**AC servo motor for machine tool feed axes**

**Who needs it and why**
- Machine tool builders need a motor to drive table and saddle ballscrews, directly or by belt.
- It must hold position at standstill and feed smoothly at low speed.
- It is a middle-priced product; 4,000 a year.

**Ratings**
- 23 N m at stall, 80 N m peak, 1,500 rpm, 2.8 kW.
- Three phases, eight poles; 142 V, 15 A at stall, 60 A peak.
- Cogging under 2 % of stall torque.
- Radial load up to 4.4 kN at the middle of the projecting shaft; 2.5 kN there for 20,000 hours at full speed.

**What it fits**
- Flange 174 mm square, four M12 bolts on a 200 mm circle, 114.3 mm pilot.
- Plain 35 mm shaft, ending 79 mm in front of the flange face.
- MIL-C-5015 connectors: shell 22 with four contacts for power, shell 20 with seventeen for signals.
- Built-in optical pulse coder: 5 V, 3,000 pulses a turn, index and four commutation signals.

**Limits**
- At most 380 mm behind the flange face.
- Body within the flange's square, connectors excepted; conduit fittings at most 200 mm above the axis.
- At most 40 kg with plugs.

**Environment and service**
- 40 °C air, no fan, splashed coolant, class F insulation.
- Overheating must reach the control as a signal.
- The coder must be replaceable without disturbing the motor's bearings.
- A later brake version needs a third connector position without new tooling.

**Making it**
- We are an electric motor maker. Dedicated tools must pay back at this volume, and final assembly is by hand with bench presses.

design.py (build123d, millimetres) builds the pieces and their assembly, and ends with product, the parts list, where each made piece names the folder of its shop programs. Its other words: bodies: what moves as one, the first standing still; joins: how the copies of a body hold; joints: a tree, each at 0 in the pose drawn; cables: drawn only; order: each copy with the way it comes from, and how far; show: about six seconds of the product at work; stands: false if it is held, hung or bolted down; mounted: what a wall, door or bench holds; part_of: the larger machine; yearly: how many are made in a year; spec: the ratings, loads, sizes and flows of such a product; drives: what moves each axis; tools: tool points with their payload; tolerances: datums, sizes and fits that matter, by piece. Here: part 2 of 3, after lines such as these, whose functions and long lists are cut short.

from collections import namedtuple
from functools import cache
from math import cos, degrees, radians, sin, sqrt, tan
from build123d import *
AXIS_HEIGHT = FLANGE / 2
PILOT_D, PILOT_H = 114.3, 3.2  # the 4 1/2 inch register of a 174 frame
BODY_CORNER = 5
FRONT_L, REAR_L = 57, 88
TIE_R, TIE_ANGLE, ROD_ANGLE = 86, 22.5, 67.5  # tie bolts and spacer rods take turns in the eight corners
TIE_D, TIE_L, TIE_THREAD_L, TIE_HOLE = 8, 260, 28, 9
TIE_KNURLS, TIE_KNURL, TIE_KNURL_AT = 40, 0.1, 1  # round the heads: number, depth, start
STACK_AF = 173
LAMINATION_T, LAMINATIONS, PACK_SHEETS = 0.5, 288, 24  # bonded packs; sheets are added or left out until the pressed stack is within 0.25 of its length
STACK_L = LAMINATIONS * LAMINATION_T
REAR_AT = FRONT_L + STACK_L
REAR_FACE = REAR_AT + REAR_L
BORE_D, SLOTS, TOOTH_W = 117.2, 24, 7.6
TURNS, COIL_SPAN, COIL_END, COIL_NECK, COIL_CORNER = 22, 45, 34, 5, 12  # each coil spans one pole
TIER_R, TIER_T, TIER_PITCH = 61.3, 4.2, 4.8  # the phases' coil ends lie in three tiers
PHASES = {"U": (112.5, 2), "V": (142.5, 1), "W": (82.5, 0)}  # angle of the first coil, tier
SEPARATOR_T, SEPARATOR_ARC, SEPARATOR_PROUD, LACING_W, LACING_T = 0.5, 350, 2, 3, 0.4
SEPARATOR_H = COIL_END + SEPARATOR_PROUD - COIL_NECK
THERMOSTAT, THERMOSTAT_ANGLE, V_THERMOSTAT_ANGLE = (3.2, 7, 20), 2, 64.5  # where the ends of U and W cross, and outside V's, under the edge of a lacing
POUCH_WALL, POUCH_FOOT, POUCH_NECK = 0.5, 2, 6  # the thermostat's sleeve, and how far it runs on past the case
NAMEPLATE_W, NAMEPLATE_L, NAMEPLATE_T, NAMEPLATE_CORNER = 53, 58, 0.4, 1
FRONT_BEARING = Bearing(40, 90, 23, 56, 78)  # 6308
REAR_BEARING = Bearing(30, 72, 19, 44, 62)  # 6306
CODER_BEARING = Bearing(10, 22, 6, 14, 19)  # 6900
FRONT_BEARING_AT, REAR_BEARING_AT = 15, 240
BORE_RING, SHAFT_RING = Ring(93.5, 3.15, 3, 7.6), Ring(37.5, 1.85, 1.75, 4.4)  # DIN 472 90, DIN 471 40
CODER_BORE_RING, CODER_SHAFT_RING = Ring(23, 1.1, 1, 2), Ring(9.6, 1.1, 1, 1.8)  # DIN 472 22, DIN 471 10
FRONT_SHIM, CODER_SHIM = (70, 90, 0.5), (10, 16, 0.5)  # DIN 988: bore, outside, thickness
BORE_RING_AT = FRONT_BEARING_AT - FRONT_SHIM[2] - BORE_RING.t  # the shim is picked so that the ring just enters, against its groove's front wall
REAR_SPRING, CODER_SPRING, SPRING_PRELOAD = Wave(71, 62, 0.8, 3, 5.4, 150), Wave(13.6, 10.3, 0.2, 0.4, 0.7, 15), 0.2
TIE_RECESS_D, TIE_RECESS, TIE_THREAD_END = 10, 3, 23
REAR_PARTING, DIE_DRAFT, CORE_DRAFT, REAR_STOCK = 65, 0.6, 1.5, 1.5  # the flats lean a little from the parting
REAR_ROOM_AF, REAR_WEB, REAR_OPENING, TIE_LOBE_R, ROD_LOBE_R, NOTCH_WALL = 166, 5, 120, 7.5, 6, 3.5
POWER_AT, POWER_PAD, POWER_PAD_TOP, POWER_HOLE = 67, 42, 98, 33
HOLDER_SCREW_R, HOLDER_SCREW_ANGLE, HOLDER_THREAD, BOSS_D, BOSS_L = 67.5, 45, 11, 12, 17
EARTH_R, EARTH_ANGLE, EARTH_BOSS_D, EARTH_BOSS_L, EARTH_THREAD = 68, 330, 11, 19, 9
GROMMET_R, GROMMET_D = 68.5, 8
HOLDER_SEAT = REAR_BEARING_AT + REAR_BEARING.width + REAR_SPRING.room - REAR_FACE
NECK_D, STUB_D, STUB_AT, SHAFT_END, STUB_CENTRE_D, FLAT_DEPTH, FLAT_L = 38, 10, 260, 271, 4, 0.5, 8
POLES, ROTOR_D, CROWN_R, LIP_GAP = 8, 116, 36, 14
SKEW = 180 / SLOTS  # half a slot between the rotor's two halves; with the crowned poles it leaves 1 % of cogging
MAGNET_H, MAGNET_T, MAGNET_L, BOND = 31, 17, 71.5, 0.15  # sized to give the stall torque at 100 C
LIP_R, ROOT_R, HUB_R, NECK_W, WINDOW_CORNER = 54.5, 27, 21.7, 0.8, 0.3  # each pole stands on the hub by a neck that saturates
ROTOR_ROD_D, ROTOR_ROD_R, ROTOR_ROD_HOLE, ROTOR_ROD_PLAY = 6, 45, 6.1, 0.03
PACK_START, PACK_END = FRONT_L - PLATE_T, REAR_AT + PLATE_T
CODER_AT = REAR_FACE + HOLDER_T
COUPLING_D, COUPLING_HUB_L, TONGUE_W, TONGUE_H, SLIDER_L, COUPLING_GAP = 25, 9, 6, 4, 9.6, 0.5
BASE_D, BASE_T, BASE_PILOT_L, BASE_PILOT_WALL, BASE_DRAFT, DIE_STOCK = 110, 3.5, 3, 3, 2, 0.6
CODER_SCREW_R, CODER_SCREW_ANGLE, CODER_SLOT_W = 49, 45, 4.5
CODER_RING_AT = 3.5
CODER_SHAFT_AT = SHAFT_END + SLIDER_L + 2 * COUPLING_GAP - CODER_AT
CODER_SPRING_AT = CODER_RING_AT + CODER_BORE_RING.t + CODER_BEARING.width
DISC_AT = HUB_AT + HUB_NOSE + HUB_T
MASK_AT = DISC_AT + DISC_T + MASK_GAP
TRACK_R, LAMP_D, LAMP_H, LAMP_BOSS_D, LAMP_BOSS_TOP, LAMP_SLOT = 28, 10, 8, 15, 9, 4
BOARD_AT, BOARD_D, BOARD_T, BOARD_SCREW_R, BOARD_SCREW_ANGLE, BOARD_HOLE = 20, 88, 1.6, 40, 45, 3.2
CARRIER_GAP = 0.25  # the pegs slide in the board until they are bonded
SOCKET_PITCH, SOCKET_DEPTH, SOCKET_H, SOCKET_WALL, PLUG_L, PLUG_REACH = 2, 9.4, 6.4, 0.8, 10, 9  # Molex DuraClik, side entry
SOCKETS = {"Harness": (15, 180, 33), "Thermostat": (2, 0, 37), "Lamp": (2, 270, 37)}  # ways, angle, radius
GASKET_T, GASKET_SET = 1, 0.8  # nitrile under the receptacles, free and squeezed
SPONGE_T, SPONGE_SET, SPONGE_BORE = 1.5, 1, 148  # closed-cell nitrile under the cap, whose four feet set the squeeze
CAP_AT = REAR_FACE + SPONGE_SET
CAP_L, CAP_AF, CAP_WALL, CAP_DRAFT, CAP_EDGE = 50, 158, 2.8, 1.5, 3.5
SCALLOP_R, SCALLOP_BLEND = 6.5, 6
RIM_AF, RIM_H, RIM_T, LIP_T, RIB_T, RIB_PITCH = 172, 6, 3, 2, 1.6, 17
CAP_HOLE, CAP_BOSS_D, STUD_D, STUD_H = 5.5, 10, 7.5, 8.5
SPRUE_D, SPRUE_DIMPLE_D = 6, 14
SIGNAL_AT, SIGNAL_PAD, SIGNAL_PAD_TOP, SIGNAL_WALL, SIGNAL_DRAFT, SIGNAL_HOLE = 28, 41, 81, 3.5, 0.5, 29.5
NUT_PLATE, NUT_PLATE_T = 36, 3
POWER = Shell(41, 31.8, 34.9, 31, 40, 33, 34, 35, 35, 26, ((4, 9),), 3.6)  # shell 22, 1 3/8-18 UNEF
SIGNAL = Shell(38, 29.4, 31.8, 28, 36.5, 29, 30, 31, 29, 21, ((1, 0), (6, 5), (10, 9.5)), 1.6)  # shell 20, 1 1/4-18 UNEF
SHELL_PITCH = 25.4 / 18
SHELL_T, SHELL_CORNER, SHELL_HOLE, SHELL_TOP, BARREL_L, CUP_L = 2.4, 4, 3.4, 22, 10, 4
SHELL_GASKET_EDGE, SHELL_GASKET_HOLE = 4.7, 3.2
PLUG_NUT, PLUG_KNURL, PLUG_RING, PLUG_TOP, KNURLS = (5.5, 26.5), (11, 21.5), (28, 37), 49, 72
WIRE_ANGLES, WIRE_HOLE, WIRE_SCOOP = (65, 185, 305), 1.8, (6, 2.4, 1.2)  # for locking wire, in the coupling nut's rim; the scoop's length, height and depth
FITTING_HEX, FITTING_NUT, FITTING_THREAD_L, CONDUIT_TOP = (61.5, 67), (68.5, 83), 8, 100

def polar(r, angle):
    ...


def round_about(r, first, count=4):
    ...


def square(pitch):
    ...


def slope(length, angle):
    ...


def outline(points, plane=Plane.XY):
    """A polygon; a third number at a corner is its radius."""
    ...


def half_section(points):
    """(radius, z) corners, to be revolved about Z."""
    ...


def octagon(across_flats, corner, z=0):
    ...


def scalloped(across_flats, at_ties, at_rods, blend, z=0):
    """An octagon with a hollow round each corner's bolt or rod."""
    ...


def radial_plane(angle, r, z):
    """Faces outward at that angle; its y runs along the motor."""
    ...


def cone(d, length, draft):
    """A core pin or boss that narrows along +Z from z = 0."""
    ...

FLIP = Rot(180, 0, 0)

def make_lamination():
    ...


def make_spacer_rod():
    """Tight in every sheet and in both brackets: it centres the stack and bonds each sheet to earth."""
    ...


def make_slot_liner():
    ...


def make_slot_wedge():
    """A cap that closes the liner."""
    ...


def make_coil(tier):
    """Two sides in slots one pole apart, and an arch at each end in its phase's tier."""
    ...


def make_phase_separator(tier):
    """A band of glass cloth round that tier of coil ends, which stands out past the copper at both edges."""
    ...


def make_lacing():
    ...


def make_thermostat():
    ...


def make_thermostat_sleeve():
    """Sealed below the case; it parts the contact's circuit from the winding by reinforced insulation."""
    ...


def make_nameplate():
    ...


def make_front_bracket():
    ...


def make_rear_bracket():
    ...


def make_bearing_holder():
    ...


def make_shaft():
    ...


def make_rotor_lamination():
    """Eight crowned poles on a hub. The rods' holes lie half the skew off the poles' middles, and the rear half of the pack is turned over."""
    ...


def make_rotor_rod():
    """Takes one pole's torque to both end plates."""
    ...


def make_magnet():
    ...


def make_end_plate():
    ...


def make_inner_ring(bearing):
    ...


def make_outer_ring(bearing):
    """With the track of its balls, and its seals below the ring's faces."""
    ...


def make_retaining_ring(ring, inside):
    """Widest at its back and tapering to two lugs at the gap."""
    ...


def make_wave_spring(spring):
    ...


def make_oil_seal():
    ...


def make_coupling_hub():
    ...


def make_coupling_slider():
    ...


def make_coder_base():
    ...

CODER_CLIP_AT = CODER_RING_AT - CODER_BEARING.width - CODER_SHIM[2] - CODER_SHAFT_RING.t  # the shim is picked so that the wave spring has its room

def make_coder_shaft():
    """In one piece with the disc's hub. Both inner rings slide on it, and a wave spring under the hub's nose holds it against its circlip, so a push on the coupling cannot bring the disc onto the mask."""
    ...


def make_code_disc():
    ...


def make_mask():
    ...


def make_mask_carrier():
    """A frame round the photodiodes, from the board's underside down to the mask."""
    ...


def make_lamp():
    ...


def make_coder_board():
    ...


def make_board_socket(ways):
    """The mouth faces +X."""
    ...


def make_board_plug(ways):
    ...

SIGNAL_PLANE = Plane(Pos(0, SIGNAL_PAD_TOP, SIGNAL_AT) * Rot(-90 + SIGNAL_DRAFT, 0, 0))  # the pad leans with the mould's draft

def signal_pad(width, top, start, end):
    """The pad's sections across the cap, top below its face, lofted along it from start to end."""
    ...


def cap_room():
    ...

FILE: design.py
def cap_pins():
    """What the core forms in the rim: the screw holes, and the hollows of the studs over the tie bolts."""
    return [*[Pos(*p, -SPONGE_SET) * cone(CAP_HOLE + 0.2, RIM_H + SPONGE_SET, 1) for p in round_about(TIE_R, ROD_ANGLE)],
            *[Pos(*p) * cone(STUD_D - 3.6, STUD_H - 2, 1) for p in round_about(TIE_R, TIE_ANGLE)]]


def cap_slide_pins():
    """The signal receptacle's hole and its four screw holes, which one slide draws upward."""
    holes = [((0, 0), SIGNAL_HOLE), *[(p, SHELL_HOLE + 0.1) for p in square(SIGNAL.pitch)]]
    return [Pos(x, SIGNAL_PAD_TOP + 1, SIGNAL_AT + z) * Rot(90, 0, 0) * cone(d + 0.15, SIGNAL_WALL + 1.5, 1) for (x, z), d in holes]


@cache
def cap_outside():
    with BuildPart() as wall:
        extrude(scalloped(CAP_AF, SCALLOP_R, SCALLOP_R, SCALLOP_BLEND), CAP_L, taper=CAP_DRAFT)
        fillet(wall.edges().group_by(Axis.Z)[-1], CAP_EDGE)
    with BuildPart() as part:
        # the rim: a plate with a lip, ribs, screw bosses with their feet, and studs
        extrude(octagon(RIM_AF, BODY_CORNER), RIM_H, taper=CAP_DRAFT)
        extrude(-octagon(RIM_AF - 2 * LIP_T, BODY_CORNER - LIP_T, RIM_H).face(), RIM_H - RIM_T, taper=CAP_DRAFT, mode=Mode.SUBTRACT)
        rib = [(-RIB_T / 2 - 0.1, RIM_T), (RIB_T / 2 + 0.1, RIM_T), (RIB_T / 2, RIM_H - 1), (-RIB_T / 2, RIM_H - 1)]
        for angle in range(0, 360, 45):
            for k in (-1, 0, 1) * (angle != 90):
                extrude(Rot(0, 0, angle) * Pos(0, k * RIB_PITCH) * outline(rib, Plane.YZ.offset(CAP_AF / 2 - 1)), (RIM_AF - CAP_AF) / 2)
        with Locations(*[(x, y, RIM_T) for x, y in round_about(TIE_R, ROD_ANGLE)]):
            add(cone(CAP_BOSS_D + 0.2, RIM_H - RIM_T, CAP_DRAFT))
        with Locations(*[Pos(*p) * FLIP for p in round_about(TIE_R, ROD_ANGLE)]):
            add(cone(CAP_BOSS_D, SPONGE_SET, CAP_DRAFT))
        with Locations(*[(x, y, RIM_T) for x, y in round_about(TIE_R, TIE_ANGLE)]):
            add(cone(STUD_D + 0.3, STUD_H - RIM_T, CAP_DRAFT))
        for k in range(4):
            extrude(Rot(0, 0, ROD_ANGLE + 90 * k) * outline([(-3.1, RIM_T), (3.1, RIM_T), (3, RIM_H), (-3, RIM_H)], Plane.YZ.offset(TIE_R)), RIM_AF / 2 + 5.4 - TIE_R)
        add(wall.part)
        add(signal_pad(SIGNAL_PAD, 0, RIM_T, CAP_L - 1.5))
        dimple = [(SPRUE_D / 2, CAP_L), (SPRUE_D / 2 + 0.5, CAP_L - 0.5), (SPRUE_DIMPLE_D / 2 - 0.5, CAP_L - 0.5), (SPRUE_DIMPLE_D / 2, CAP_L)]
        revolve(half_section(dimple), Axis.Z, mode=Mode.SUBTRACT)
    return part.part


def make_cap():
    with BuildPart() as part:
        add(cap_outside())
        add(cap_room(), mode=Mode.SUBTRACT)
        for pin in cap_pins() + cap_slide_pins():
            add(pin, mode=Mode.SUBTRACT)
    return part.part


def cap_gasket_corners():
    """The rim's octagon, notched round the cap's feet."""
    tip, half = RIM_AF / 2 / cos(radians(22.5)), CAP_BOSS_D / 2 + 0.3
    side = [(tip - slope(half, 22.5), half, 0.5), (TIE_R - half, half, CAP_BOSS_D / 2)]
    quarter = [(TIE_ANGLE, (tip, 0, BODY_CORNER)), *[(ROD_ANGLE, p) for p in [(x, -y, r) for x, y, r in side] + side[::-1]]]
    return [(*tuple(Vector(x, y).rotate(Axis.Z, angle + 90 * k))[:2], r) for k in range(4) for angle, (x, y, r) in quarter]


def make_cap_gasket():
    edge = outline(cap_gasket_corners())
    with BuildPart() as part:
        with BuildSketch():
            add(edge)
            Circle(SPONGE_BORE / 2, mode=Mode.SUBTRACT)
        extrude(amount=SPONGE_T)
    return part.part


def flange_sketch(size, shell, bore, hole):
    with BuildSketch() as sketch:
        RectangleRounded(size, size, SHELL_CORNER)
        if bore:
            Circle(bore / 2, mode=Mode.SUBTRACT)
        with GridLocations(shell.pitch, shell.pitch, 2, 2):
            Circle(hole / 2, mode=Mode.SUBTRACT)
    return sketch.sketch


def make_shell_gasket(shell):
    with BuildPart() as part:
        extrude(flange_sketch(shell.pitch + 2 * SHELL_GASKET_EDGE, shell, shell.barrel + 0.5, SHELL_GASKET_HOLE), GASKET_T)
    return part.part


def make_nut_plate():
    with BuildPart() as part:
        extrude(flange_sketch(NUT_PLATE, SIGNAL, SIGNAL_HOLE, 3), NUT_PLATE_T)
    return part.part


# ======== Connectors

def contacts(shell):
    return [p for count, r in shell.contacts for p in round_about(r, 45, count)]


INSERT_TOP = SHELL_TOP - 13


def make_receptacle(shell):
    r, bore = shell.thread / 2, shell.thread / 2 - 2.5
    with BuildPart() as part:
        extrude(flange_sketch(shell.flange, shell, 0, SHELL_HOLE), SHELL_T)
        revolve(half_section([(0, -BARREL_L), (shell.barrel / 2, -BARREL_L), (shell.barrel / 2, 1), (r, 1), (r, SHELL_TOP - 0.7), (r - 0.7, SHELL_TOP),
                              (bore, SHELL_TOP), (bore, INSERT_TOP), (0, INSERT_TOP)]), Axis.Z)
        with BuildSketch(Plane.XY.offset(-BARREL_L - CUP_L)):
            with Locations(*contacts(shell)):
                Circle(shell.pin / 2)
        extrude(amount=BARREL_L + CUP_L + INSERT_TOP + 9)
    return part.part


def make_plug(shell):
    """Straight plug: knurled coupling nut, knurled assembly ring and ribbed backshell."""
    r, thread, back, nose = shell.nut / 2, shell.thread / 2, shell.back / 2, shell.thread / 2 - 2.6
    (nut0, nut1), (ring0, ring1), bore = PLUG_NUT, PLUG_RING, shell.conduit / 2
    with BuildPart() as part:
        revolve(half_section([(0, INSERT_TOP), (nose, INSERT_TOP), (nose, SHELL_TOP), (thread, SHELL_TOP), (thread, nut0), (r - 1, nut0), (r - 0.5, nut0 + 0.5),
                              (r - 0.5, PLUG_KNURL[0]), (r, PLUG_KNURL[0]), (r, PLUG_KNURL[1]), (r - 0.5, PLUG_KNURL[1]), (r - 0.5, nut1, 0.8), (r - 2.5, nut1), (r - 2.5, ring0),
                              (r, ring0), (r, ring1 - 1), (r - 1, ring1), (r - 2, ring1), (r - 2, ring1 - 1), (back, ring1 - 1), (back, PLUG_TOP, 1.5),
                              (bore, PLUG_TOP), (bore, ring0), (0, ring0)]), Axis.Z)
        for start, end in (PLUG_KNURL, (ring0, ring1)):
            with BuildSketch(Plane.XY.offset(start)):
                with PolarLocations(r, KNURLS):
                    Rectangle(0.65, 0.65, rotation=45)
            extrude(amount=end - start, mode=Mode.SUBTRACT)
        with BuildSketch(Plane.XY.offset(ring1 - 1)):
            with PolarLocations(back, 6):
                Circle(0.9)
        extrude(amount=PLUG_TOP - ring1 - 0.5)
        rim = [radial_plane(angle, r - 0.5, nut1 - WIRE_SCOOP[1] / 2) for angle in WIRE_ANGLES]
        with BuildSketch(*rim):
            with Locations((0, 0.5)):
                SlotOverall(WIRE_SCOOP[0], WIRE_SCOOP[1] + 1)
        extrude(amount=WIRE_SCOOP[2], both=True, mode=Mode.SUBTRACT)
        with Locations(*rim):
            Hole(WIRE_HOLE / 2, 2)
        with BuildSketch(Plane.XY.offset(INSERT_TOP)):
            with Locations(*contacts(shell)):
                Circle(shell.pin / 2)
        extrude(amount=10, mode=Mode.SUBTRACT)
    return part.part


def hexagon(across_flats, start, end):
    """With its corners turned off and its ends chamfered."""
    r, flat = across_flats * 0.56, across_flats / 2
    with BuildPart() as part:
        with BuildSketch(Plane.XY.offset(start)):
            RegularPolygon(flat, 6, major_radius=False)
        extrude(amount=end - start)
        revolve(half_section([(0, start), (flat - 1, start), (r, start + 1.2), (r, end - 1.6), (flat - 0.3, end), (0, end)]), Axis.Z, mode=Mode.INTERSECT)
    return part.part


def make_fitting_body(shell):
    """Screws into the plug's backshell; the conduit is pushed into its top."""
    bore, r, foot, top = shell.conduit / 2, shell.body / 2, PLUG_TOP - FITTING_THREAD_L, FITTING_NUT[0] + FITTING_THREAD_L
    with BuildPart() as part:
        revolve(half_section([(0, foot), (bore, foot), (bore, PLUG_TOP), (r - 1, PLUG_TOP), (r, PLUG_TOP + 1), (r, FITTING_HEX[0] + 1), (bore + 2, FITTING_HEX[0] + 1),
                              (bore + 2, top), (0, top)]), Axis.Z)
        add(hexagon(shell.body_af, *FITTING_HEX))
        revolve(half_section([(0, foot), (bore - 3, foot), (bore - 3, FITTING_HEX[1]), (bore, FITTING_HEX[1]), (bore, top), (0, top)]), Axis.Z, mode=Mode.SUBTRACT)
    return part.part


def make_fitting_nut(shell):
    bore, (start, end) = shell.conduit / 2, FITTING_NUT
    with BuildPart() as part:
        add(hexagon(shell.nut_af, start, end))
        seat = start + FITTING_THREAD_L
        revolve(half_section([(0, start), (bore + 2, start), (bore + 2, seat), (bore, seat), (bore, end - 1), (bore + 1, end), (0, end)]), Axis.Z, mode=Mode.SUBTRACT)
    return part.part


def make_conduit(shell):
    with BuildPart() as part:
        with BuildSketch(Plane.XY.offset(FITTING_HEX[1])):
            Circle(shell.conduit / 2)
            Circle(shell.conduit / 2 - 2.5, mode=Mode.SUBTRACT)
        extrude(amount=CONDUIT_TOP - FITTING_HEX[1])
    return part.part


def make_grommet():
    r = GROMMET_D / 2
    with BuildPart() as part:
        revolve(half_section([(1.5, -2.5), (r - 0.3, -2.5), (r + 0.6, -0.5), (r + 0.6, 0), (r, 0), (r, REAR_WEB), (r + 1.5, REAR_WEB), (r + 1.5, REAR_WEB + 2, 1), (1.5, REAR_WEB + 2)]), Axis.Z)
    return part.part


TERMINAL_T, TERMINAL_L = 0.8, 13


def make_earth_terminal():
    with BuildPart() as part:
        with BuildSketch():
            Circle(4)
            Rectangle(TERMINAL_L, 4, align=(Align.MIN, Align.CENTER))
            Circle(4.3 / 2, mode=Mode.SUBTRACT)
        extrude(amount=TERMINAL_T)
        with BuildSketch(Plane.YZ.offset(TERMINAL_L)):
            with Locations((0, 2.4)):
                Circle(2.1)
        extrude(amount=-6)
    return part.part


# ======== Screws and washers

CAP_HEADS = {4: (7, 3), 5: (8.5, 4), 6: (10, 5), 8: (13, 6)}  # diameter, key


def shank(d, length):
    c = min(0.12 * d, 0.6)
    return [(0, -length), (d / 2 - c, -length), (d / 2, c - length), (d / 2, 0)]


def make_cap_screw(d, length):
    """ISO 4762"""
    head, key = CAP_HEADS[d]
    with BuildPart() as part:
        revolve(half_section([*shank(d, length), (head / 2, 0), (head / 2, 0.9 * d), (0.45 * head, d), (0, d)]), Axis.Z)
        with BuildSketch(Plane.XY.offset(d)):
            RegularPolygon(key / 2, 6, major_radius=False)
        extrude(amount=-0.55 * d, mode=Mode.SUBTRACT)
    return part.part


def make_tie_bolt():
    """Longer than any stock screw; its knurled head is that of ISO 4762."""
    screw = make_cap_screw(TIE_D, TIE_L)
    with BuildPart() as part:
        add(screw)
        with BuildSketch(Plane.XY.offset(TIE_KNURL_AT)):
            with PolarLocations(CAP_HEADS[TIE_D][0] / 2, TIE_KNURLS):
                Rectangle(2 * TIE_KNURL, 3 * TIE_KNURL)
        extrude(amount=TIE_D, mode=Mode.SUBTRACT)
    return part.part


def make_pan_screw(d, length):
    """ISO 7045"""
    head, height = {3: (5.6, 2.4), 4: (8, 3.1)}[d]
    with BuildPart() as part:
        revolve(half_section([*shank(d, length), (head / 2, 0), (head / 2, height, 0.55 * height), (0, height)]), Axis.Z)
        with BuildSketch(Plane.XY.offset(height)):
            Rectangle(d, 0.22 * d)
            Rectangle(0.22 * d, d)
        extrude(amount=-0.6 * height, mode=Mode.SUBTRACT)
    return part.part


def make_set_screw(d, length):
    """ISO 4026"""
    with BuildPart() as part:
        revolve(half_section([*shank(d, length), (0, 0)]), Axis.Z)
        with BuildSketch():
            RegularPolygon(d / 4, 6, major_radius=False)
        extrude(amount=-0.58 * d, mode=Mode.SUBTRACT)
    return part.part


def make_washer(bore, outside, t):
    with BuildPart() as part:
        with BuildSketch():
            Circle(outside / 2)
            Circle(bore / 2, mode=Mode.SUBTRACT)
        extrude(amount=t)
    return part.part


TIE_WASHER, CAP_WASHER = (8.4, 15, 1.6), (5.3, 9, 1)  # ISO 7092 M8 and M5
CODER_WASHER, EARTH_WASHER, EARTH_SPRING = (4.3, 9, 0.8), (4.3, 8, 0.5), (4.3, 9, 1)  # ISO 7089 M4, DIN 6798 A, DIN 6796 drawn flat
SET_SCREW_L, EARTH_SCREW_L = 8, 10


# ======== Places

MOTOR = Plane((0, 0, AXIS_HEIGHT), x_dir=(-1, 0, 0), z_dir=(0, 1, 0)).location


def at(z, angle=0.0, r=0.0):
    return MOTOR * Rot(0, 0, angle) * Pos(r, 0, z)


def ring_of(z, first, r=0.0, count=4):
    return [at(z, first + 360 * k / count, r) for k in range(count)]


def both_ends(angle, r=0.0, count=4):
    """At the middle of the separators' height, in front of the stack and behind it."""
    reach = COIL_NECK + SEPARATOR_H / 2
    return [place for z in (FRONT_L - reach, REAR_AT + reach) for place in ring_of(z, angle, r, count)]


def rotor_sheet(k):
    z = FRONT_L + k * LAMINATION_T
    return at(z, -SKEW / 2) if k < LAMINATIONS / 2 else at(z + LAMINATION_T, SKEW / 2) * FLIP


def magnet_row(k):
    return ring_of(FRONT_L + (k + 0.5) * STACK_L / 2 - MAGNET_L / 2, 180 / POLES + (k - 0.5) * SKEW, LIP_R - MAGNET_H, POLES)


POWER_PLACE = at(REAR_AT + POWER_AT) * Pos(0, POWER_PAD_TOP + GASKET_SET) * Rot(-90, 0, 0)
SIGNAL_PLACE = at(CAP_AT) * SIGNAL_PLANE.location * Pos(0, 0, GASKET_SET)
GASKET_SEAT = Pos(0, 0, -(GASKET_T + GASKET_SET) / 2)
EARTH_PLACE = at(REAR_FACE - EARTH_BOSS_L - EARTH_WASHER[2], EARTH_ANGLE, EARTH_R) * Rot(0, 0, 90) * FLIP  # the toothed washer lies under the terminal
HUB_PLACES = [at(SHAFT_END - COUPLING_HUB_L), at(CODER_AT + CODER_SHAFT_AT + COUPLING_HUB_L, 90) * FLIP]
SOCKET_PLACES = {name: at(CODER_AT + BOARD_AT + BOARD_T, angle, r) for name, (ways, angle, r) in SOCKETS.items()}
CROSSINGS = [PHASES[phase][0] + 15 for phase in "WUV"]  # where the coil ends of two phases cross
SEPARATOR_STARTS = [CROSSINGS[1 + tier] + (360 - SEPARATOR_ARC) / 2 for tier in (0, 1)]  # each band's ends lie where it has copper on one side only
TIER_MID = TIER_R + TIER_PITCH + TIER_T / 2
THERMOSTAT_TOP = REAR_AT + COIL_END + SEPARATOR_PROUD - POUCH_NECK
THERMOSTAT_PLACES = [at(THERMOSTAT_TOP, THERMOSTAT_ANGLE, TIER_MID - 0.05), at(THERMOSTAT_TOP, V_THERMOSTAT_ANGLE, TIER_MID + TIER_PITCH - 0.05)]

if __name__ == "__main__":
    lamination, spacer_rod, liner, wedge = make_lamination(), make_spacer_rod(), make_slot_liner(), make_slot_wedge()
    coil = {phase: make_coil(tier) for phase, (angle, tier) in PHASES.items()}
    separators, lacing = [make_phase_separator(tier) for tier in (0, 1)], make_lacing()
    thermostat, thermostat_sleeve = make_thermostat(), make_thermostat_sleeve()
    rotor_lamination, rotor_rod, magnet, end_plate = make_rotor_lamination(), make_rotor_rod(), make_magnet(), make_end_plate()
    coder_inner, coder_outer = make_inner_ring(CODER_BEARING), make_outer_ring(CODER_BEARING)
    coupling_hub, set_screw = make_coupling_hub(), make_set_screw(4, SET_SCREW_L)
    small_socket, small_plug = make_board_socket(2), make_board_plug(2)
    tie_bolt, tie_washer, cap_washer, coder_washer = make_tie_bolt(), make_washer(*TIE_WASHER), make_washer(*CAP_WASHER), make_washer(*CODER_WASHER)
    holder_screw, cap_screw, coder_screw = make_cap_screw(6, 16), make_cap_screw(5, 16), make_cap_screw(4, 10)
    shell_screw, board_screw = make_pan_screw(3, 10), make_pan_screw(3, 8)
    coder_bearings = [at(CODER_AT + z) for z in (CODER_RING_AT - CODER_BEARING.width, CODER_RING_AT + CODER_BORE_RING.t)]

    assembly = Compound(children=[
        at(0) * make_front_bracket(),  # Front bracket-1
        *[at(FRONT_L + k * LAMINATION_T) * lamination for k in range(LAMINATIONS)],  # Lamination
        *[place * spacer_rod for place in ring_of(FRONT_L, ROD_ANGLE, TIE_R)],  # Spacer rod
        *[place * liner for place in ring_of(FRONT_L, 0, count=SLOTS)],  # Slot liner
        *[place * wedge for place in ring_of(FRONT_L, 0, count=SLOTS)],  # Slot wedge
        *[place * coil["U"] for place in ring_of(FRONT_L, PHASES["U"][0])],  # Stator coil U
        *[place * coil["V"] for place in ring_of(FRONT_L, PHASES["V"][0])],  # Stator coil V
        *[place * coil["W"] for place in ring_of(FRONT_L, PHASES["W"][0])],  # Stator coil W
        *[place * separators[0] for place in both_ends(SEPARATOR_STARTS[0], count=1)],  # Phase separator
        *[place * separators[1] for place in both_ends(SEPARATOR_STARTS[1], count=1)],  # Outer phase separator
        *[place * lacing for angle in CROSSINGS for place in both_ends(angle, TIER_MID)],  # Lacing
        *[place * thermostat for place in THERMOSTAT_PLACES],  # Thermostat
        *[place * thermostat_sleeve for place in THERMOSTAT_PLACES],  # Thermostat sleeve
        at(REAR_AT - NAMEPLATE_L / 2 - 0.5) * Pos(0, STACK_AF / 2) * Rot(-90, 0, 0) * make_nameplate(),  # Nameplate-1
        at(REAR_AT) * make_rear_bracket(),  # Rear bracket-1
        *[place * tie_washer for place in ring_of(REAR_AT + REAR_PARTING, TIE_ANGLE, TIE_R)],  # Tie washer
        *[place * tie_bolt for place in ring_of(REAR_AT + REAR_PARTING + TIE_WASHER[2], TIE_ANGLE, TIE_R)],  # Tie bolt
        at(REAR_FACE - REAR_WEB, 0, GROMMET_R) * make_grommet(),  # Grommet-1
        EARTH_PLACE * Pos(0, 0, -EARTH_WASHER[2]) * make_washer(*EARTH_WASHER),  # Earth washer-1
        EARTH_PLACE * make_earth_terminal(),  # Earth terminal-1
        EARTH_PLACE * Pos(0, 0, TERMINAL_T) * make_washer(*EARTH_SPRING),  # Earth spring washer-1
        EARTH_PLACE * Pos(0, 0, TERMINAL_T + EARTH_SPRING[2]) * make_pan_screw(4, EARTH_SCREW_L),  # Earth screw-1

        at(0) * make_shaft(),  # Shaft-1
        *[at(z) * end_plate for z in (PACK_START, REAR_AT)],  # End plate
        *[place * rotor_rod for place in ring_of(PACK_START, 0, ROTOR_ROD_R, POLES)],  # Rotor rod
        *[rotor_sheet(k) * rotor_lamination for k in range(LAMINATIONS)],  # Rotor lamination
        *[place * magnet for k in (0, 1) for place in magnet_row(k)],  # Rotor magnet
        at(FRONT_BEARING_AT) * make_inner_ring(FRONT_BEARING),  # Front bearing inner ring-1
        at(FRONT_BEARING_AT) * make_outer_ring(FRONT_BEARING),  # Front bearing outer ring-1
        at(FRONT_BEARING_AT - FRONT_SHIM[2]) * make_washer(*FRONT_SHIM),  # Front bearing shim-1
        at(BORE_RING_AT) * make_retaining_ring(BORE_RING, True),  # Front bore circlip-1
        at(FRONT_BEARING_AT - SHAFT_RING.t) * make_retaining_ring(SHAFT_RING, False),  # Front shaft circlip-1
        at(-PILOT_H) * make_oil_seal(),  # Oil seal-1
        at(REAR_BEARING_AT) * make_inner_ring(REAR_BEARING),  # Rear bearing inner ring-1
        at(REAR_BEARING_AT) * make_outer_ring(REAR_BEARING),  # Rear bearing outer ring-1
        at(REAR_FACE + HOLDER_SEAT - REAR_SPRING.room / 2) * make_wave_spring(REAR_SPRING),  # Wave spring-1
        at(REAR_FACE) * make_bearing_holder(),  # Bearing holder-1
        *[place * holder_screw for place in ring_of(CODER_AT, HOLDER_SCREW_ANGLE, HOLDER_SCREW_R)],  # Holder screw

        *[place * coupling_hub for place in HUB_PLACES],  # Coupling hub
        *[place * Pos(STUB_D / 2 - FLAT_DEPTH + SET_SCREW_L, 0, COUPLING_HUB_L / 2) * Rot(0, 90, 0) * set_screw for place in HUB_PLACES],  # Set screw
        at(SHAFT_END + COUPLING_GAP) * make_coupling_slider(),  # Coupling slider-1
        at(CODER_AT) * make_coder_base(),  # Coder base-1
        *[place * coder_washer for place in ring_of(CODER_AT + BASE_T, CODER_SCREW_ANGLE, CODER_SCREW_R)],  # Coder washer
        *[place * coder_screw for place in ring_of(CODER_AT + BASE_T + CODER_WASHER[2], CODER_SCREW_ANGLE, CODER_SCREW_R)],  # Coder screw
        at(CODER_AT + CODER_RING_AT) * make_retaining_ring(CODER_BORE_RING, True),  # Coder bore circlip-1
        *[place * coder_inner for place in coder_bearings],  # Coder bearing inner ring
        *[place * coder_outer for place in coder_bearings],  # Coder bearing outer ring
        at(CODER_AT + CODER_SHAFT_AT, 90) * make_coder_shaft(),  # Coder shaft-1

        at(CODER_AT + CODER_SPRING_AT + CODER_SPRING.room / 2) * make_wave_spring(CODER_SPRING),  # Coder wave spring-1
        at(CODER_AT + CODER_CLIP_AT + CODER_SHAFT_RING.t) * make_washer(*CODER_SHIM),  # Coder shim-1
        at(CODER_AT + CODER_CLIP_AT) * make_retaining_ring(CODER_SHAFT_RING, False),  # Coder shaft circlip-1
        at(CODER_AT + DISC_AT) * make_code_disc(),  # Code disc-1
        at(CODER_AT + BASE_T) * Pos(0, -TRACK_R) * make_lamp(),  # Coder lamp-1
        at(CODER_AT + MASK_AT) * Pos(0, -TRACK_R) * make_mask(),  # Coder mask-1
        at(CODER_AT + BOARD_AT - CARRIER_GAP) * Pos(0, -TRACK_R) * make_mask_carrier(),  # Mask carrier-1
        at(CODER_AT + BOARD_AT) * make_coder_board(),  # Coder board-1
        *[place * board_screw for place in ring_of(CODER_AT + BOARD_AT + BOARD_T, BOARD_SCREW_ANGLE, BOARD_SCREW_R)],  # Board screw
        SOCKET_PLACES["Harness"] * make_board_socket(SOCKETS["Harness"][0]),  # Harness socket-1
        SOCKET_PLACES["Harness"] * make_board_plug(SOCKETS["Harness"][0]),  # Harness plug-1
        *[SOCKET_PLACES[name] * small_socket for name in ("Thermostat", "Lamp")],  # Lead socket
        *[SOCKET_PLACES[name] * small_plug for name in ("Thermostat", "Lamp")],  # Lead plug

        at(CAP_AT - (SPONGE_T + SPONGE_SET) / 2) * make_cap_gasket(),  # Cap gasket-1
        at(CAP_AT) * make_cap(),  # Cap-1
        *[place * cap_washer for place in ring_of(CAP_AT + RIM_H, ROD_ANGLE, TIE_R)],  # Cap washer
        *[place * cap_screw for place in ring_of(CAP_AT + RIM_H + CAP_WASHER[2], ROD_ANGLE, TIE_R)],  # Cap screw
        POWER_PLACE * GASKET_SEAT * make_shell_gasket(POWER),  # Power gasket-1
        POWER_PLACE * make_receptacle(POWER),  # Power receptacle-1
        SIGNAL_PLACE * GASKET_SEAT * make_shell_gasket(SIGNAL),  # Signal gasket-1
        SIGNAL_PLACE * make_receptacle(SIGNAL),  # Signal receptacle-1
        SIGNAL_PLACE * Pos(0, 0, -GASKET_SET - SIGNAL_WALL - NUT_PLATE_T) * make_nut_plate(),  # Nut plate-1
        *[POWER_PLACE * Pos(*p, SHELL_T) * shell_screw for p in square(POWER.pitch)],  # Receptacle screw
        *[SIGNAL_PLACE * Pos(*p, SHELL_T) * shell_screw for p in square(SIGNAL.pitch)],  # Sealing screw
        POWER_PLACE * make_plug(POWER),  # Power plug-1
        POWER_PLACE * make_fitting_body(POWER),  # Power fitting-1
        POWER_PLACE * Rot(0, 0, 3) * make_fitting_nut(POWER),  # Power fitting nut-1
        POWER_PLACE * make_conduit(POWER),  # Power conduit-1
        SIGNAL_PLACE * make_plug(SIGNAL),  # Signal plug-1
        SIGNAL_PLACE * Rot(0, 0, -20) * make_fitting_body(SIGNAL),  # Signal fitting-1
        SIGNAL_PLACE * Rot(0, 0, 9) * make_fitting_nut(SIGNAL),  # Signal fitting nut-1
        SIGNAL_PLACE * make_conduit(SIGNAL),  # Signal conduit-1
    ])


# ======== Product

def copies(piece, count):
    return [f"{piece}-{k + 1}" for k in range(count)]


def made(folder, material, finish, **more):
    return {"folder": folder, "material": material, "finish": finish, **more}


def bought(name, material, finish, **more):
    return {"bought": name, "material": material, "finish": finish, **more}


def thread(male, d, pitch, start, end):
    return {"male": male, "d": d, "pitch": pitch, "from": [0, 0, start], "to": [0, 0, end]}


def connector(name, shell, size, insert, conduit):
    foot, nut = PLUG_TOP - FITTING_THREAD_L, FITTING_NUT[0]
    olive, brass = "#3f4939 paint", "#5a4328 paint"
    return {
        f"{name} gasket": made(f"{name.lower()}_gasket", "rubber NBR", "black rubber"),
        f"{name} receptacle": bought(f"box receptacle connector MS3102A{size}-{insert}", "aluminium", olive,
                                     threads=[thread(True, shell.thread, SHELL_PITCH, SHELL_T, SHELL_TOP)]),
        f"{name} plug": bought(f"straight plug connector MS3106B{size}", "aluminium", olive,
                               threads=[thread(False, shell.thread, SHELL_PITCH, PLUG_NUT[0], SHELL_TOP), thread(False, shell.conduit, SHELL_PITCH, foot - 3, PLUG_TOP)]),
        f"{name} fitting": bought(f"conduit adapter for shell {size}", "brass", brass,
                                  threads=[thread(True, shell.conduit, SHELL_PITCH, foot, PLUG_TOP), thread(True, shell.conduit + 4, 1.5, FITTING_HEX[1], nut + FITTING_THREAD_L)]),
        f"{name} fitting nut": bought(f"gland nut for {conduit} conduit", "brass", brass, threads=[thread(False, shell.conduit + 4, 1.5, nut, nut + FITTING_THREAD_L)]),
        f"{name} conduit": bought(f"liquid-tight conduit {conduit}", "PVC", "black plastic"),
    }


BLACK = "#222425 paint"
WINDING = f"enamelled copper magnet wire 6 x 0.8 mm class F, {TURNS} turns, 142 V 15 A winding"


def wave_washer(spring, size):
    return bought(f"wave washer for {size}, free height {spring.free}, {spring.newtons} N at {spring.room}", "spring steel", "blackened steel", flexible=True)


PIECES = {
    "Front bracket": made("front_bracket", "cast iron", BLACK,
                          threads=[{"male": False, "d": TIE_D, "pitch": 1.25, "from": [x, y, TIE_RECESS], "to": [x, y, TIE_THREAD_END]} for x, y in round_about(TIE_R, TIE_ANGLE)]),
    "Lamination": made("lamination", "electrical steel M400-50A", BLACK),
    "Spacer rod": made("spacer_rod", "cold-heading steel C10C", "steel"),
    "Slot liner": made("slot_liner", "fabric", "#e8e2cc plastic"),
    "Slot wedge": made("slot_wedge", "fabric", "#e8e2cc plastic"),
    # only the wire is bought; each coil is wound from it and drawn as one solid, and the lacing is one cord at each end
    **{f"Stator coil {phase}": bought(WINDING + f", phase {phase}", "copper", "copper", grams=280) for phase in PHASES},
    "Phase separator": made("phase_separator", "fabric", "#d8b860 plastic"),
    "Outer phase separator": made("outer_phase_separator", "fabric", "#d8b860 plastic"),
    "Lacing": bought("polyester lacing cord, flat 3 mm", "fabric", "white plastic"),
    "Thermostat": bought("bimetal thermostat, normally closed, 140 C, 250 V 2 A", "steel", "steel", grams=3),
    "Thermostat sleeve": bought("insulating cap for a winding thermostat, aramid paper over two layers of polyimide film, 180 C, 4 kV", "fabric", "#e8e2cc plastic"),
    "Nameplate": made("nameplate", "aluminium 1050-H14", "#e8c832 paint"),
    "Rear bracket": made("rear_bracket", "aluminium A356", BLACK),
    "Tie washer": bought("washer ISO 7092 M8", "steel", "blackened steel"),
    "Tie bolt": made("tie_bolt", "bolt steel 23MnB4", "blackened steel", threads=[thread(True, TIE_D, 1.25, TIE_THREAD_L - TIE_L, -TIE_L)]),
    "Grommet": bought("rubber grommet, 8 mm hole, 5 mm panel", "rubber NBR", "black rubber"),
    "Earth terminal": bought("crimp ring terminal M4, 2.5 mm2", "copper", "tin"),
    "Earth washer": bought("serrated lock washer DIN 6798 A 4.3", "spring steel", "zinc steel"),
    "Earth spring washer": bought("conical spring washer DIN 6796 4", "spring steel", "zinc steel"),
    "Earth screw": {"bought": f"ISO7045 M4x{EARTH_SCREW_L}"},
    "Shaft": made("shaft", "steel C45", "steel"),
    "End plate": made("end_plate", "stainless steel 304", "stainless steel"),
    "Rotor rod": made("rotor_rod", "stainless steel 303", "stainless steel"),
    "Rotor lamination": made("rotor_lamination", "electrical steel M400-50A", "steel"),
    "Rotor magnet": bought(f"sintered ferrite block magnet Y30H-2, {MAGNET_L} x {MAGNET_H} x {MAGNET_T}, ground within 0.1", "ferrite", "#3a3a3c plastic", grams=185),
    "Front bearing inner ring": bought("ball bearing 6308-2RS, 40 x 90 x 23", "steel", "steel", grams=200),
    "Front bearing outer ring": bought("ball bearing 6308-2RS, 40 x 90 x 23", "steel", "steel", grams=435),
    "Front bearing shim": bought("shim ring DIN 988 70 x 90 x 0.5, picked from 0.5 to 0.8 in steps of 0.05", "steel", "steel"),
    "Front bore circlip": bought("circlip DIN 472 90 x 3", "spring steel", "blackened steel", flexible=True),
    "Front shaft circlip": bought("circlip DIN 471 40 x 1.75", "spring steel", "blackened steel", flexible=True),
    # the seal is moulded to the motor maker's size by a seal maker
    "Oil seal": bought("radial shaft oil seal 35 x 105 x 10, NBR on a steel case", "rubber NBR", "#262826 rubber", grams=110),
    "Rear bearing inner ring": bought("ball bearing 6306-2RS, 30 x 72 x 19", "steel", "steel", grams=110),
    "Rear bearing outer ring": bought("ball bearing 6306-2RS, 30 x 72 x 19", "steel", "steel", grams=240),
    "Wave spring": wave_washer(REAR_SPRING, "a 72 mm bearing"),
    "Bearing holder": made("bearing_holder", "cast iron", "cast iron"),
    "Holder screw": {"bought": "ISO4762 M6x16", "finish": "blackened steel"},
    "Coupling hub": bought("Oldham coupling hub 25 mm, bore 10", "aluminium", "aluminium",
                           threads=[{"male": False, "d": 4, "pitch": 0.7, "from": [STUB_D / 2, 0, COUPLING_HUB_L / 2], "to": [COUPLING_D / 2, 0, COUPLING_HUB_L / 2]}]),
    "Set screw": {"bought": f"ISO4026 M4x{SET_SCREW_L}"},
    "Coupling slider": bought("Oldham coupling disc 25 mm, PEEK, for 120 C", "PEEK", "#b9a88c plastic"),
    "Coder base": made("coder_base", "aluminium A380", "aluminium"),
    "Coder washer": {"bought": "ISO7089 M4"},
    "Coder screw": {"bought": "ISO4762 M4x10", "finish": "blackened steel"},
    "Coder bore circlip": bought("circlip DIN 472 22 x 1", "spring steel", "blackened steel", flexible=True),
    "Coder bearing inner ring": bought("ball bearing 6900-ZZ, 10 x 22 x 6, greased for 150 C", "steel", "steel", grams=3),
    "Coder bearing outer ring": bought("ball bearing 6900-ZZ, 10 x 22 x 6, greased for 150 C", "steel", "steel", grams=6),
    "Coder shaft": made("coder_shaft", "stainless steel 303", "stainless steel"),
    "Coder shaft circlip": bought("circlip DIN 471 10 x 1", "spring steel", "blackened steel", flexible=True),
    "Coder wave spring": wave_washer(CODER_SPRING, "a 10 mm shaft"),
    "Coder shim": bought("shim ring DIN 988 10 x 16 x 0.5, picked from 0.5 to 1 in steps of 0.05", "steel", "steel"),
    "Code disc": bought("chrome-on-glass code disc 70 mm, 3000 lines, index, monitor and four commutation tracks, bore true to them within 0.01", "glass", "clear"),
    "Coder lamp": bought("infrared LED lamp with collimating lens, 10 mm, 880 nm, 1.5 V 30 mA, for 125 C", "plastic", "#40304a plastic"),
    "Coder mask": bought("chrome-on-glass reticle 13 x 13", "glass", "clear"),
    "Mask carrier": made("mask_carrier", "PBT-GF30", "black plastic"),
    "Coder board": made("coder_board", "FR4", "green plastic"),
    "Board screw": {"bought": "ISO7045 M3x8"},
    "Harness socket": bought("board connector Molex DuraClik 502352-1500, 3 A, for 125 C", "PA6-GF30", "white plastic"),
    "Harness plug": bought("crimp plug Molex DuraClik 560123-1500, 3 A, for 125 C", "PBT-GF30", "white plastic"),
    "Lead socket": bought("board connector Molex DuraClik 502352-0200, 3 A, for 125 C", "PA6-GF30", "white plastic"),
    "Lead plug": bought("crimp plug Molex DuraClik 560123-0200, 3 A, for 125 C", "PBT-GF30", "white plastic"),
    "Cap gasket": made("cap_gasket", "foam", "black rubber"),
    "Cap": made("cap", "PBT-GF30", "#e23a3e plastic"),
    "Cap washer": bought("washer ISO 7092 M5", "steel", "blackened steel"),
    "Cap screw": {"bought": "ISO4762 M5x16", "finish": "blackened steel"},
    "Nut plate": made("nut_plate", "steel DC01", "zinc steel"),
    "Receptacle screw": {"bought": "ISO7045 M3x10", "finish": "blackened steel"},
    "Sealing screw": bought("pan head sealing screw M3 x 10 with a nitrile ring under its head", "steel", "blackened steel", threads=[thread(True, 3, 0.5, 0, -10)]),
    **connector("Power", POWER, 22, "22P, 4 pins, 46 A", "3/4 inch"),
    **connector("Signal", SIGNAL, 20, "29P, 17 pins, 13 A", "1/2 inch"),
}

SHEETS, LINERS, WEDGES = copies("Lamination", LAMINATIONS), copies("Slot liner", SLOTS), copies("Slot wedge", SLOTS)
ROTOR_SHEETS, MAGNETS, PLATES = copies("Rotor lamination", LAMINATIONS), copies("Rotor magnet", 2 * POLES), copies("End plate", 2)
RODS, ROTOR_RODS, LACINGS = copies("Spacer rod", 4), copies("Rotor rod", POLES), copies("Lacing", 24)
COILS = {f"Stator coil {phase}-{k + 1}": angle + 90 * k for phase, (angle, tier) in PHASES.items() for k in range(4)}
ROTOR = ["Shaft-1", *PLATES, *ROTOR_RODS, *ROTOR_SHEETS, *MAGNETS, "Front bearing inner ring-1", "Front shaft circlip-1", "Rear bearing inner ring-1",
         *copies("Coupling hub", 2), *copies("Set screw", 2), "Coupling slider-1",
         "Coder shaft-1", *copies("Coder bearing inner ring", 2), "Coder wave spring-1", "Coder shim-1", "Coder shaft circlip-1", "Code disc-1"]


def slots_of(angle):
    return [round((angle + k * COIL_SPAN / 2) * SLOTS / 360) % SLOTS for k in (1, -1)]


# The sheets carry a bonding varnish; the wound stator is dipped and baked; the rotor's pack is bedded in epoxy.
# Varnish and epoxy wet every face, and all four spacer rods are tight in every sheet, but only a few joins of each piece are listed
# Screws, except the earth screw, are set with thread locker, and both brackets with a film of sealant on the stack; neither is listed
JOINS = [
    *[[a, b, "glue"] for sheets in (SHEETS, ROTOR_SHEETS) for a, b in zip(sheets, sheets[1:])],
    *[[rod, other, "press"] for rod in RODS for other in ("Front bracket-1", *SHEETS[PACK_SHEETS // 2::PACK_SHEETS], "Rear bracket-1")],
    *[[liner, SHEETS[0], "glue"] for liner in LINERS],
    *[[coil, pieces[slot], "glue"] for coil, angle in COILS.items() for slot in slots_of(angle) for pieces in (LINERS, WEDGES)],
    *[[name, "Stator coil V-1", "glue"] for name in copies("Phase separator", 2) + copies("Outer phase separator", 2)],
    *[[name, f"{('Phase', 'Outer phase')[k // 8 % 2]} separator-{k // 4 % 2 + 1}", "tie"] for k, name in enumerate(LACINGS)],
    *[[f"Thermostat-{k}", f"Thermostat sleeve-{k}", "glue"] for k in (1, 2)],
    ["Thermostat sleeve-1", "Phase separator-2", "glue"], ["Thermostat sleeve-2", "Outer phase separator-2", "glue"], ["Nameplate-1", SHEETS[-LAMINATIONS // 5], "glue"],
    *[[plate, "Shaft-1", "press"] for plate in PLATES],
    *[[sheet, "Shaft-1", "glue"] for sheet in ROTOR_SHEETS[::PACK_SHEETS]],
    *[[rod, other, "glue"] for rod in ROTOR_RODS for other in (*PLATES, ROTOR_SHEETS[LAMINATIONS // 2])],
    *[[magnet, ROTOR_SHEETS[(1 + 2 * (k // POLES)) * LAMINATIONS // 4], "glue"] for k, magnet in enumerate(MAGNETS)],
    ["Front bearing inner ring-1", "Shaft-1", "press"],
    ["Rear bearing inner ring-1", "Shaft-1", "press"], ["Oil seal-1", "Front bracket-1", "press"],
    ["Front bore circlip-1", "Front bracket-1", "snap"], ["Front shaft circlip-1", "Shaft-1", "snap"],
    ["Coder bore circlip-1", "Coder base-1", "snap"], ["Coder shaft circlip-1", "Coder shaft-1", "snap"],
    *[[ring, "Coder base-1", "glue"] for ring in copies("Coder bearing outer ring", 2)],
    ["Code disc-1", "Coder shaft-1", "glue"], ["Coder lamp-1", "Coder base-1", "glue"],
    ["Mask carrier-1", "Coder board-1", "glue"], ["Coder mask-1", "Mask carrier-1", "glue"],
    *[[socket, "Coder board-1", "solder"] for socket in ("Harness socket-1", *copies("Lead socket", 2))],
    # the plugs have a latch of their own, and a ferrule in each gland nut grips its conduit
    ["Harness plug-1", "Harness socket-1", "press"], *[[f"Lead plug-{k}", f"Lead socket-{k}", "press"] for k in (1, 2)],
    *[[f"{name} conduit-1", f"{name} fitting nut-1", "crimp"] for name in ("Power", "Signal")],
]


def way(place, direction=(0, 0, 1)):
    """A direction of a placed piece, in the product's frame."""
    return [round(v, 6) for v in (place * Pos(*direction)).position - place.position]


def put(names, side=None, travel=0):
    step = {"put": [names] if isinstance(names, str) else list(names)}
    return {**step, "from": side, "travel": travel} if side else step


def group(name, *steps):
    return {"group": name, "steps": list(steps)}


def bonded_packs(name, sheets):
    return [group(f"{name} {k // PACK_SHEETS}", put(sheets[k]), *[put(sheet, REAR, 2) for sheet in sheets[k + 1:k + PACK_SHEETS]]) for k in range(0, LAMINATIONS, PACK_SHEETS)]


def rotor_half(k):
    """Its packs over the shaft, then its row of magnets."""
    return [*[put(f"@rotor pack {n}", REAR, SHAFT_END - FRONT_L - n * STACK_L / PACKS) for n in range(k * PACKS // 2, (k + 1) * PACKS // 2)],
            put(MAGNETS[k * POLES:(k + 1) * POLES], REAR, SHAFT_END - FRONT_L - k * STACK_L / 2)]


def plug_steps(name, up):
    return [put(f"{name} plug-1", up, 30), put(f"{name} fitting-1", up, 20), put(f"{name} conduit-1", up, 20), put(f"{name} fitting nut-1", up, 40)]


FRONT, REAR, UP, SIGNAL_UP = [0, -1, 0], [0, 1, 0], way(POWER_PLACE), way(SIGNAL_PLACE)
PACKS = LAMINATIONS // PACK_SHEETS
ORDER = [
    # each stator pack is turned a quarter on the last, which evens out the strip's taper; the rods are pressed through the bare holes before any dip
    *bonded_packs("pack", SHEETS), put("@pack 0"), *[put(f"@pack {k}", REAR, 2) for k in range(1, PACKS)], put(RODS, REAR, 160),
    # the inserter drives each wedge in with its coil, and the coil ends are pressed into their tiers afterwards; here the wedges stand first
    put(LINERS, REAR, 160), put(WEDGES, REAR, 160),
    *[{"put": copies(f"Stator coil {phase}", 4), "in_place": "wound"} for phase in PHASES],
    *[put([f"Phase separator-{k}", f"Outer phase separator-{k}"], side, 35) for k, side in ((1, FRONT), (2, REAR))],
    *[group(f"sensor {k}", put(f"Thermostat sleeve-{k}"), put(f"Thermostat-{k}", REAR, 30)) for k in (1, 2)],
    *[put(f"@sensor {k}", REAR, 30) for k in (1, 2)], {"put": LACINGS, "in_place": "tied"},
    group("rear end", put("Rear bracket-1"), put("Grommet-1", REAR, 15), *[put(f"Earth {piece}-1", FRONT, 90) for piece in ("washer", "terminal", "spring washer", "screw")]),
    put("@rear end", REAR, 50),
    group("front end", put("Front bracket-1"), put(["Front bearing inner ring-1", "Front bearing outer ring-1"], FRONT, 45),
          put("Front bearing shim-1", FRONT, 25), put("Front bore circlip-1", FRONT, 25)),
    *bonded_packs("rotor pack", ROTOR_SHEETS),
    # the end plates go on at 200 C, the first against the collar and the second against the pack; thinner bars keep the holes in line until the plates are cold and the rods go in, and then the epoxy is drawn in
    group("rotor", put("Shaft-1"), put("End plate-1", REAR, 230), *rotor_half(0), *rotor_half(1), put("End plate-2", REAR, 80), put(ROTOR_RODS, REAR, 170),
          # the rotor is magnetised and balanced before its front end goes on, and the motor is painted last; these are no steps here
          # the shaft stands on an anvil by its bare rear shoulder, and a sleeve through the seal's bore presses on the inner ring alone
          put("@front end", FRONT, 145), put("Front shaft circlip-1", FRONT, 100),
          # the output end stands on the anvil for the rear bearing
          put(["Rear bearing inner ring-1", "Rear bearing outer ring-1"], REAR, 40), put("Coupling hub-1", REAR, 20),
          put("Set screw-1", way(HUB_PLACES[0], (1, 0, 0)), 15)),
    # a guide through the rear bracket's opening keeps the rotor off the bore until the front bracket is home on the rods; the tie bolts are tightened crosswise to 15 N m
    put("@rotor", FRONT, 265), put(copies("Tie washer", 4), REAR, 30), put(copies("Tie bolt", 4), REAR, 290),
    put("Wave spring-1", REAR, 40), put("Bearing holder-1", REAR, 60), put(copies("Holder screw", 4), REAR, 25), put("Oil seal-1", FRONT, 95),
    put("Power gasket-1", UP, 10), put("Power receptacle-1", UP, 25), put(copies("Receptacle screw", 4), UP, 35),
    group("sensor board", put("Coder board-1"), put(["Harness socket-1", *copies("Lead socket", 2)], REAR, 10)),
    group("mask", put("Mask carrier-1"), put("Coder mask-1", FRONT, 10)),
    group("coder housing", put("Coder base-1"), put("Coder bore circlip-1", FRONT, 15), put("Coder lamp-1", REAR, 25)),
    group("pulse coder", put("Coder shaft-1"), put("Coder wave spring-1", FRONT, 30),
          # the outer rings' adhesive cures under the spring's preload; nothing is pressed
          put(["Coder bearing inner ring-2", "Coder bearing outer ring-2"], FRONT, 30), put("@coder housing", FRONT, 40),
          put(["Coder bearing inner ring-1", "Coder bearing outer ring-1"], FRONT, 25), *[put(f"Coder {piece}-1", FRONT, 20) for piece in ("shim", "shaft circlip")],
          put("Coupling hub-2", FRONT, 15), put("Set screw-2", way(HUB_PLACES[1], (1, 0, 0)), 60),
          # the disc is centred to 0.01 under a microscope, on the running spindle, before its adhesive sets
          put("Code disc-1", REAR, 15),
          # the mask lies on a shim on the disc; the board is shifted for the largest A and B signals and screwed down, the pegs are bonded, and the shim is drawn out through the lamp's slot
          put("@mask", REAR, 15), put("@sensor board", REAR, 15), put(copies("Board screw", 4), REAR, 15), put("Lead plug-2", way(SOCKET_PLACES["Lamp"], (1, 0, 0)), 25)),
    # direct current in two phases holds the rotor while the coder is turned, 45 degrees at most, until C8 switches; its screws go into the holes that show in the slots
    put("Coupling slider-1", REAR, 35), put("@pulse coder", REAR, 30), put(copies("Coder washer", 4), REAR, 35), put(copies("Coder screw", 4), REAR, 40),
    put("Lead plug-1", way(SOCKET_PLACES["Thermostat"], (1, 0, 0)), 15), put("Harness plug-1", way(SOCKET_PLACES["Harness"], (1, 0, 0)), 15),
    group("cover", put("Cap-1"), put("Nut plate-1", FRONT, 55), put("Signal gasket-1", SIGNAL_UP, 10), put("Signal receptacle-1", SIGNAL_UP, 25),
          put(copies("Sealing screw", 4), SIGNAL_UP, 35)),
    put("Cap gasket-1", REAR, 45), put("@cover", REAR, 45), put(copies("Cap washer", 4), REAR, 55), put(copies("Cap screw", 4), REAR, 65), put("Nameplate-1", UP, 10),
    *plug_steps("Power", UP), *plug_steps("Signal", SIGNAL_UP),
]


def wire(d, colour, *points):
    """A cable through points of (x, y, z, dx, dy, dz) in the motor's frame."""
    through = [["stator", [round(v, 3) for v in (MOTOR * Pos(*p[:3])).position], way(MOTOR, Vector(*p[3:]).normalized())] for p in points]
    return {"d": d, "finish": f"{colour} rubber", "through": through}


def in_bracket(r, angle, z, turn, rise):
    """A point behind the stack, heading round the motor by turn and along it by rise."""
    return (*polar(r, angle), REAR_AT + z, *polar(turn, angle + 90), rise)


def on_coil_end(r, angle, lift=0.0, rise=0.0, turn=1):
    return in_bracket(r, angle, COIL_END + lift, turn, rise)


def tier_radius(phase):
    return TIER_R + PHASES[phase][1] * TIER_PITCH + TIER_T / 2


def cup(across, along):
    """The end of one of the power receptacle's four solder cups."""
    offset = POWER.contacts[0][1] / sqrt(2)
    return across * offset, POWER_PAD_TOP + GASKET_SET - BARREL_L - CUP_L, REAR_AT + POWER_AT + along * offset, 0, -1, 0


def coil_start(phase):
    return (*polar(tier_radius(phase), PHASES[phase][0] - TAIL), REAR_AT + COIL_END, 0, 0, -1)


def phase_lead(phase, colour, start, turn, far, *way_out):
    """From the receptacle round the motor to the angle far, and back in a hairpin to the phase's first coil."""
    r, low = tier_radius(phase), COIL_END + HAIRPIN_R + 1
    bend = degrees(HAIRPIN_R / r)
    return wire(LEAD_D, colour, start, *way_out, in_bracket(r, far - turn * bend, low + 2 * HAIRPIN_R, turn, 0), in_bracket(r, far, low + HAIRPIN_R, 0, -1),
                in_bracket(r, far - turn * bend, low, -turn, 0), in_bracket(r, PHASES[phase][0] - TAIL + turn * bend, low, -turn, 0), coil_start(phase))


def link(phase, k):
    """From one coil of a phase to the next."""
    r, angle = tier_radius(phase), PHASES[phase][0] + 90 * k
    inward = 2.4 * (phase == "V")  # clear of the thermostat's lead
    return wire(LINK_D, "white", on_coil_end(r, angle + TAIL, rise=1.6), on_coil_end(r, angle + 2 * TAIL, LINK_LIFT),
                *[on_coil_end(r - inward, angle + a, LINK_LIFT) for a in (30, 45, 60)], on_coil_end(r, angle + 90 - 2 * TAIL, LINK_LIFT), on_coil_end(r, angle + 90 - TAIL, rise=-1.6))


def star_link(phase):
    """From the end of a phase's last coil to the end of U's."""
    start, end = ((PHASES[p][0] + 270 + TAIL + 90) % 360 - 90 for p in (phase, "U"))
    turn, r0, r1 = (1 if end > start else -1), tier_radius(phase), tier_radius("U")
    return wire(LINK_D, "white", on_coil_end(r0, start, rise=1.6, turn=turn), on_coil_end(r0, (start + end) / 2, 2 * LINK_LIFT, turn=turn), on_coil_end(r1, end, rise=-1.6, turn=turn))


def in_conduit(place, d, colour, x=0.0, y=0.0):
    return {"d": d, "finish": f"{colour} rubber",
            "through": [["stator", list((place * Pos(x, y, z)).position), way(place)] for z in (PLUG_RING[0], CONDUIT_TOP)]}


LEAD_D, LINK_D, LINK_LIFT, HAIRPIN_R, TAIL = 2.6, 2.4, 4.5, 8, 7  # 2.5 mm2 PTFE leads; a coil's tails leave 7 degrees off its middle
HARNESS_END, PLUG_END = SOCKETS["Harness"][2] + PLUG_REACH, SOCKETS["Lamp"][2] + PLUG_REACH
PLUG_Z = CODER_AT + BOARD_AT + BOARD_T + SOCKET_H / 2
HARNESS_Z = PLUG_Z + 10
EARTH_BARREL = [a + b for a, b in zip(polar(EARTH_R, EARTH_ANGLE), polar(TERMINAL_L, EARTH_ANGLE + 90))]
LAMP_LEAD_Z = CODER_AT + BASE_T + 1.5
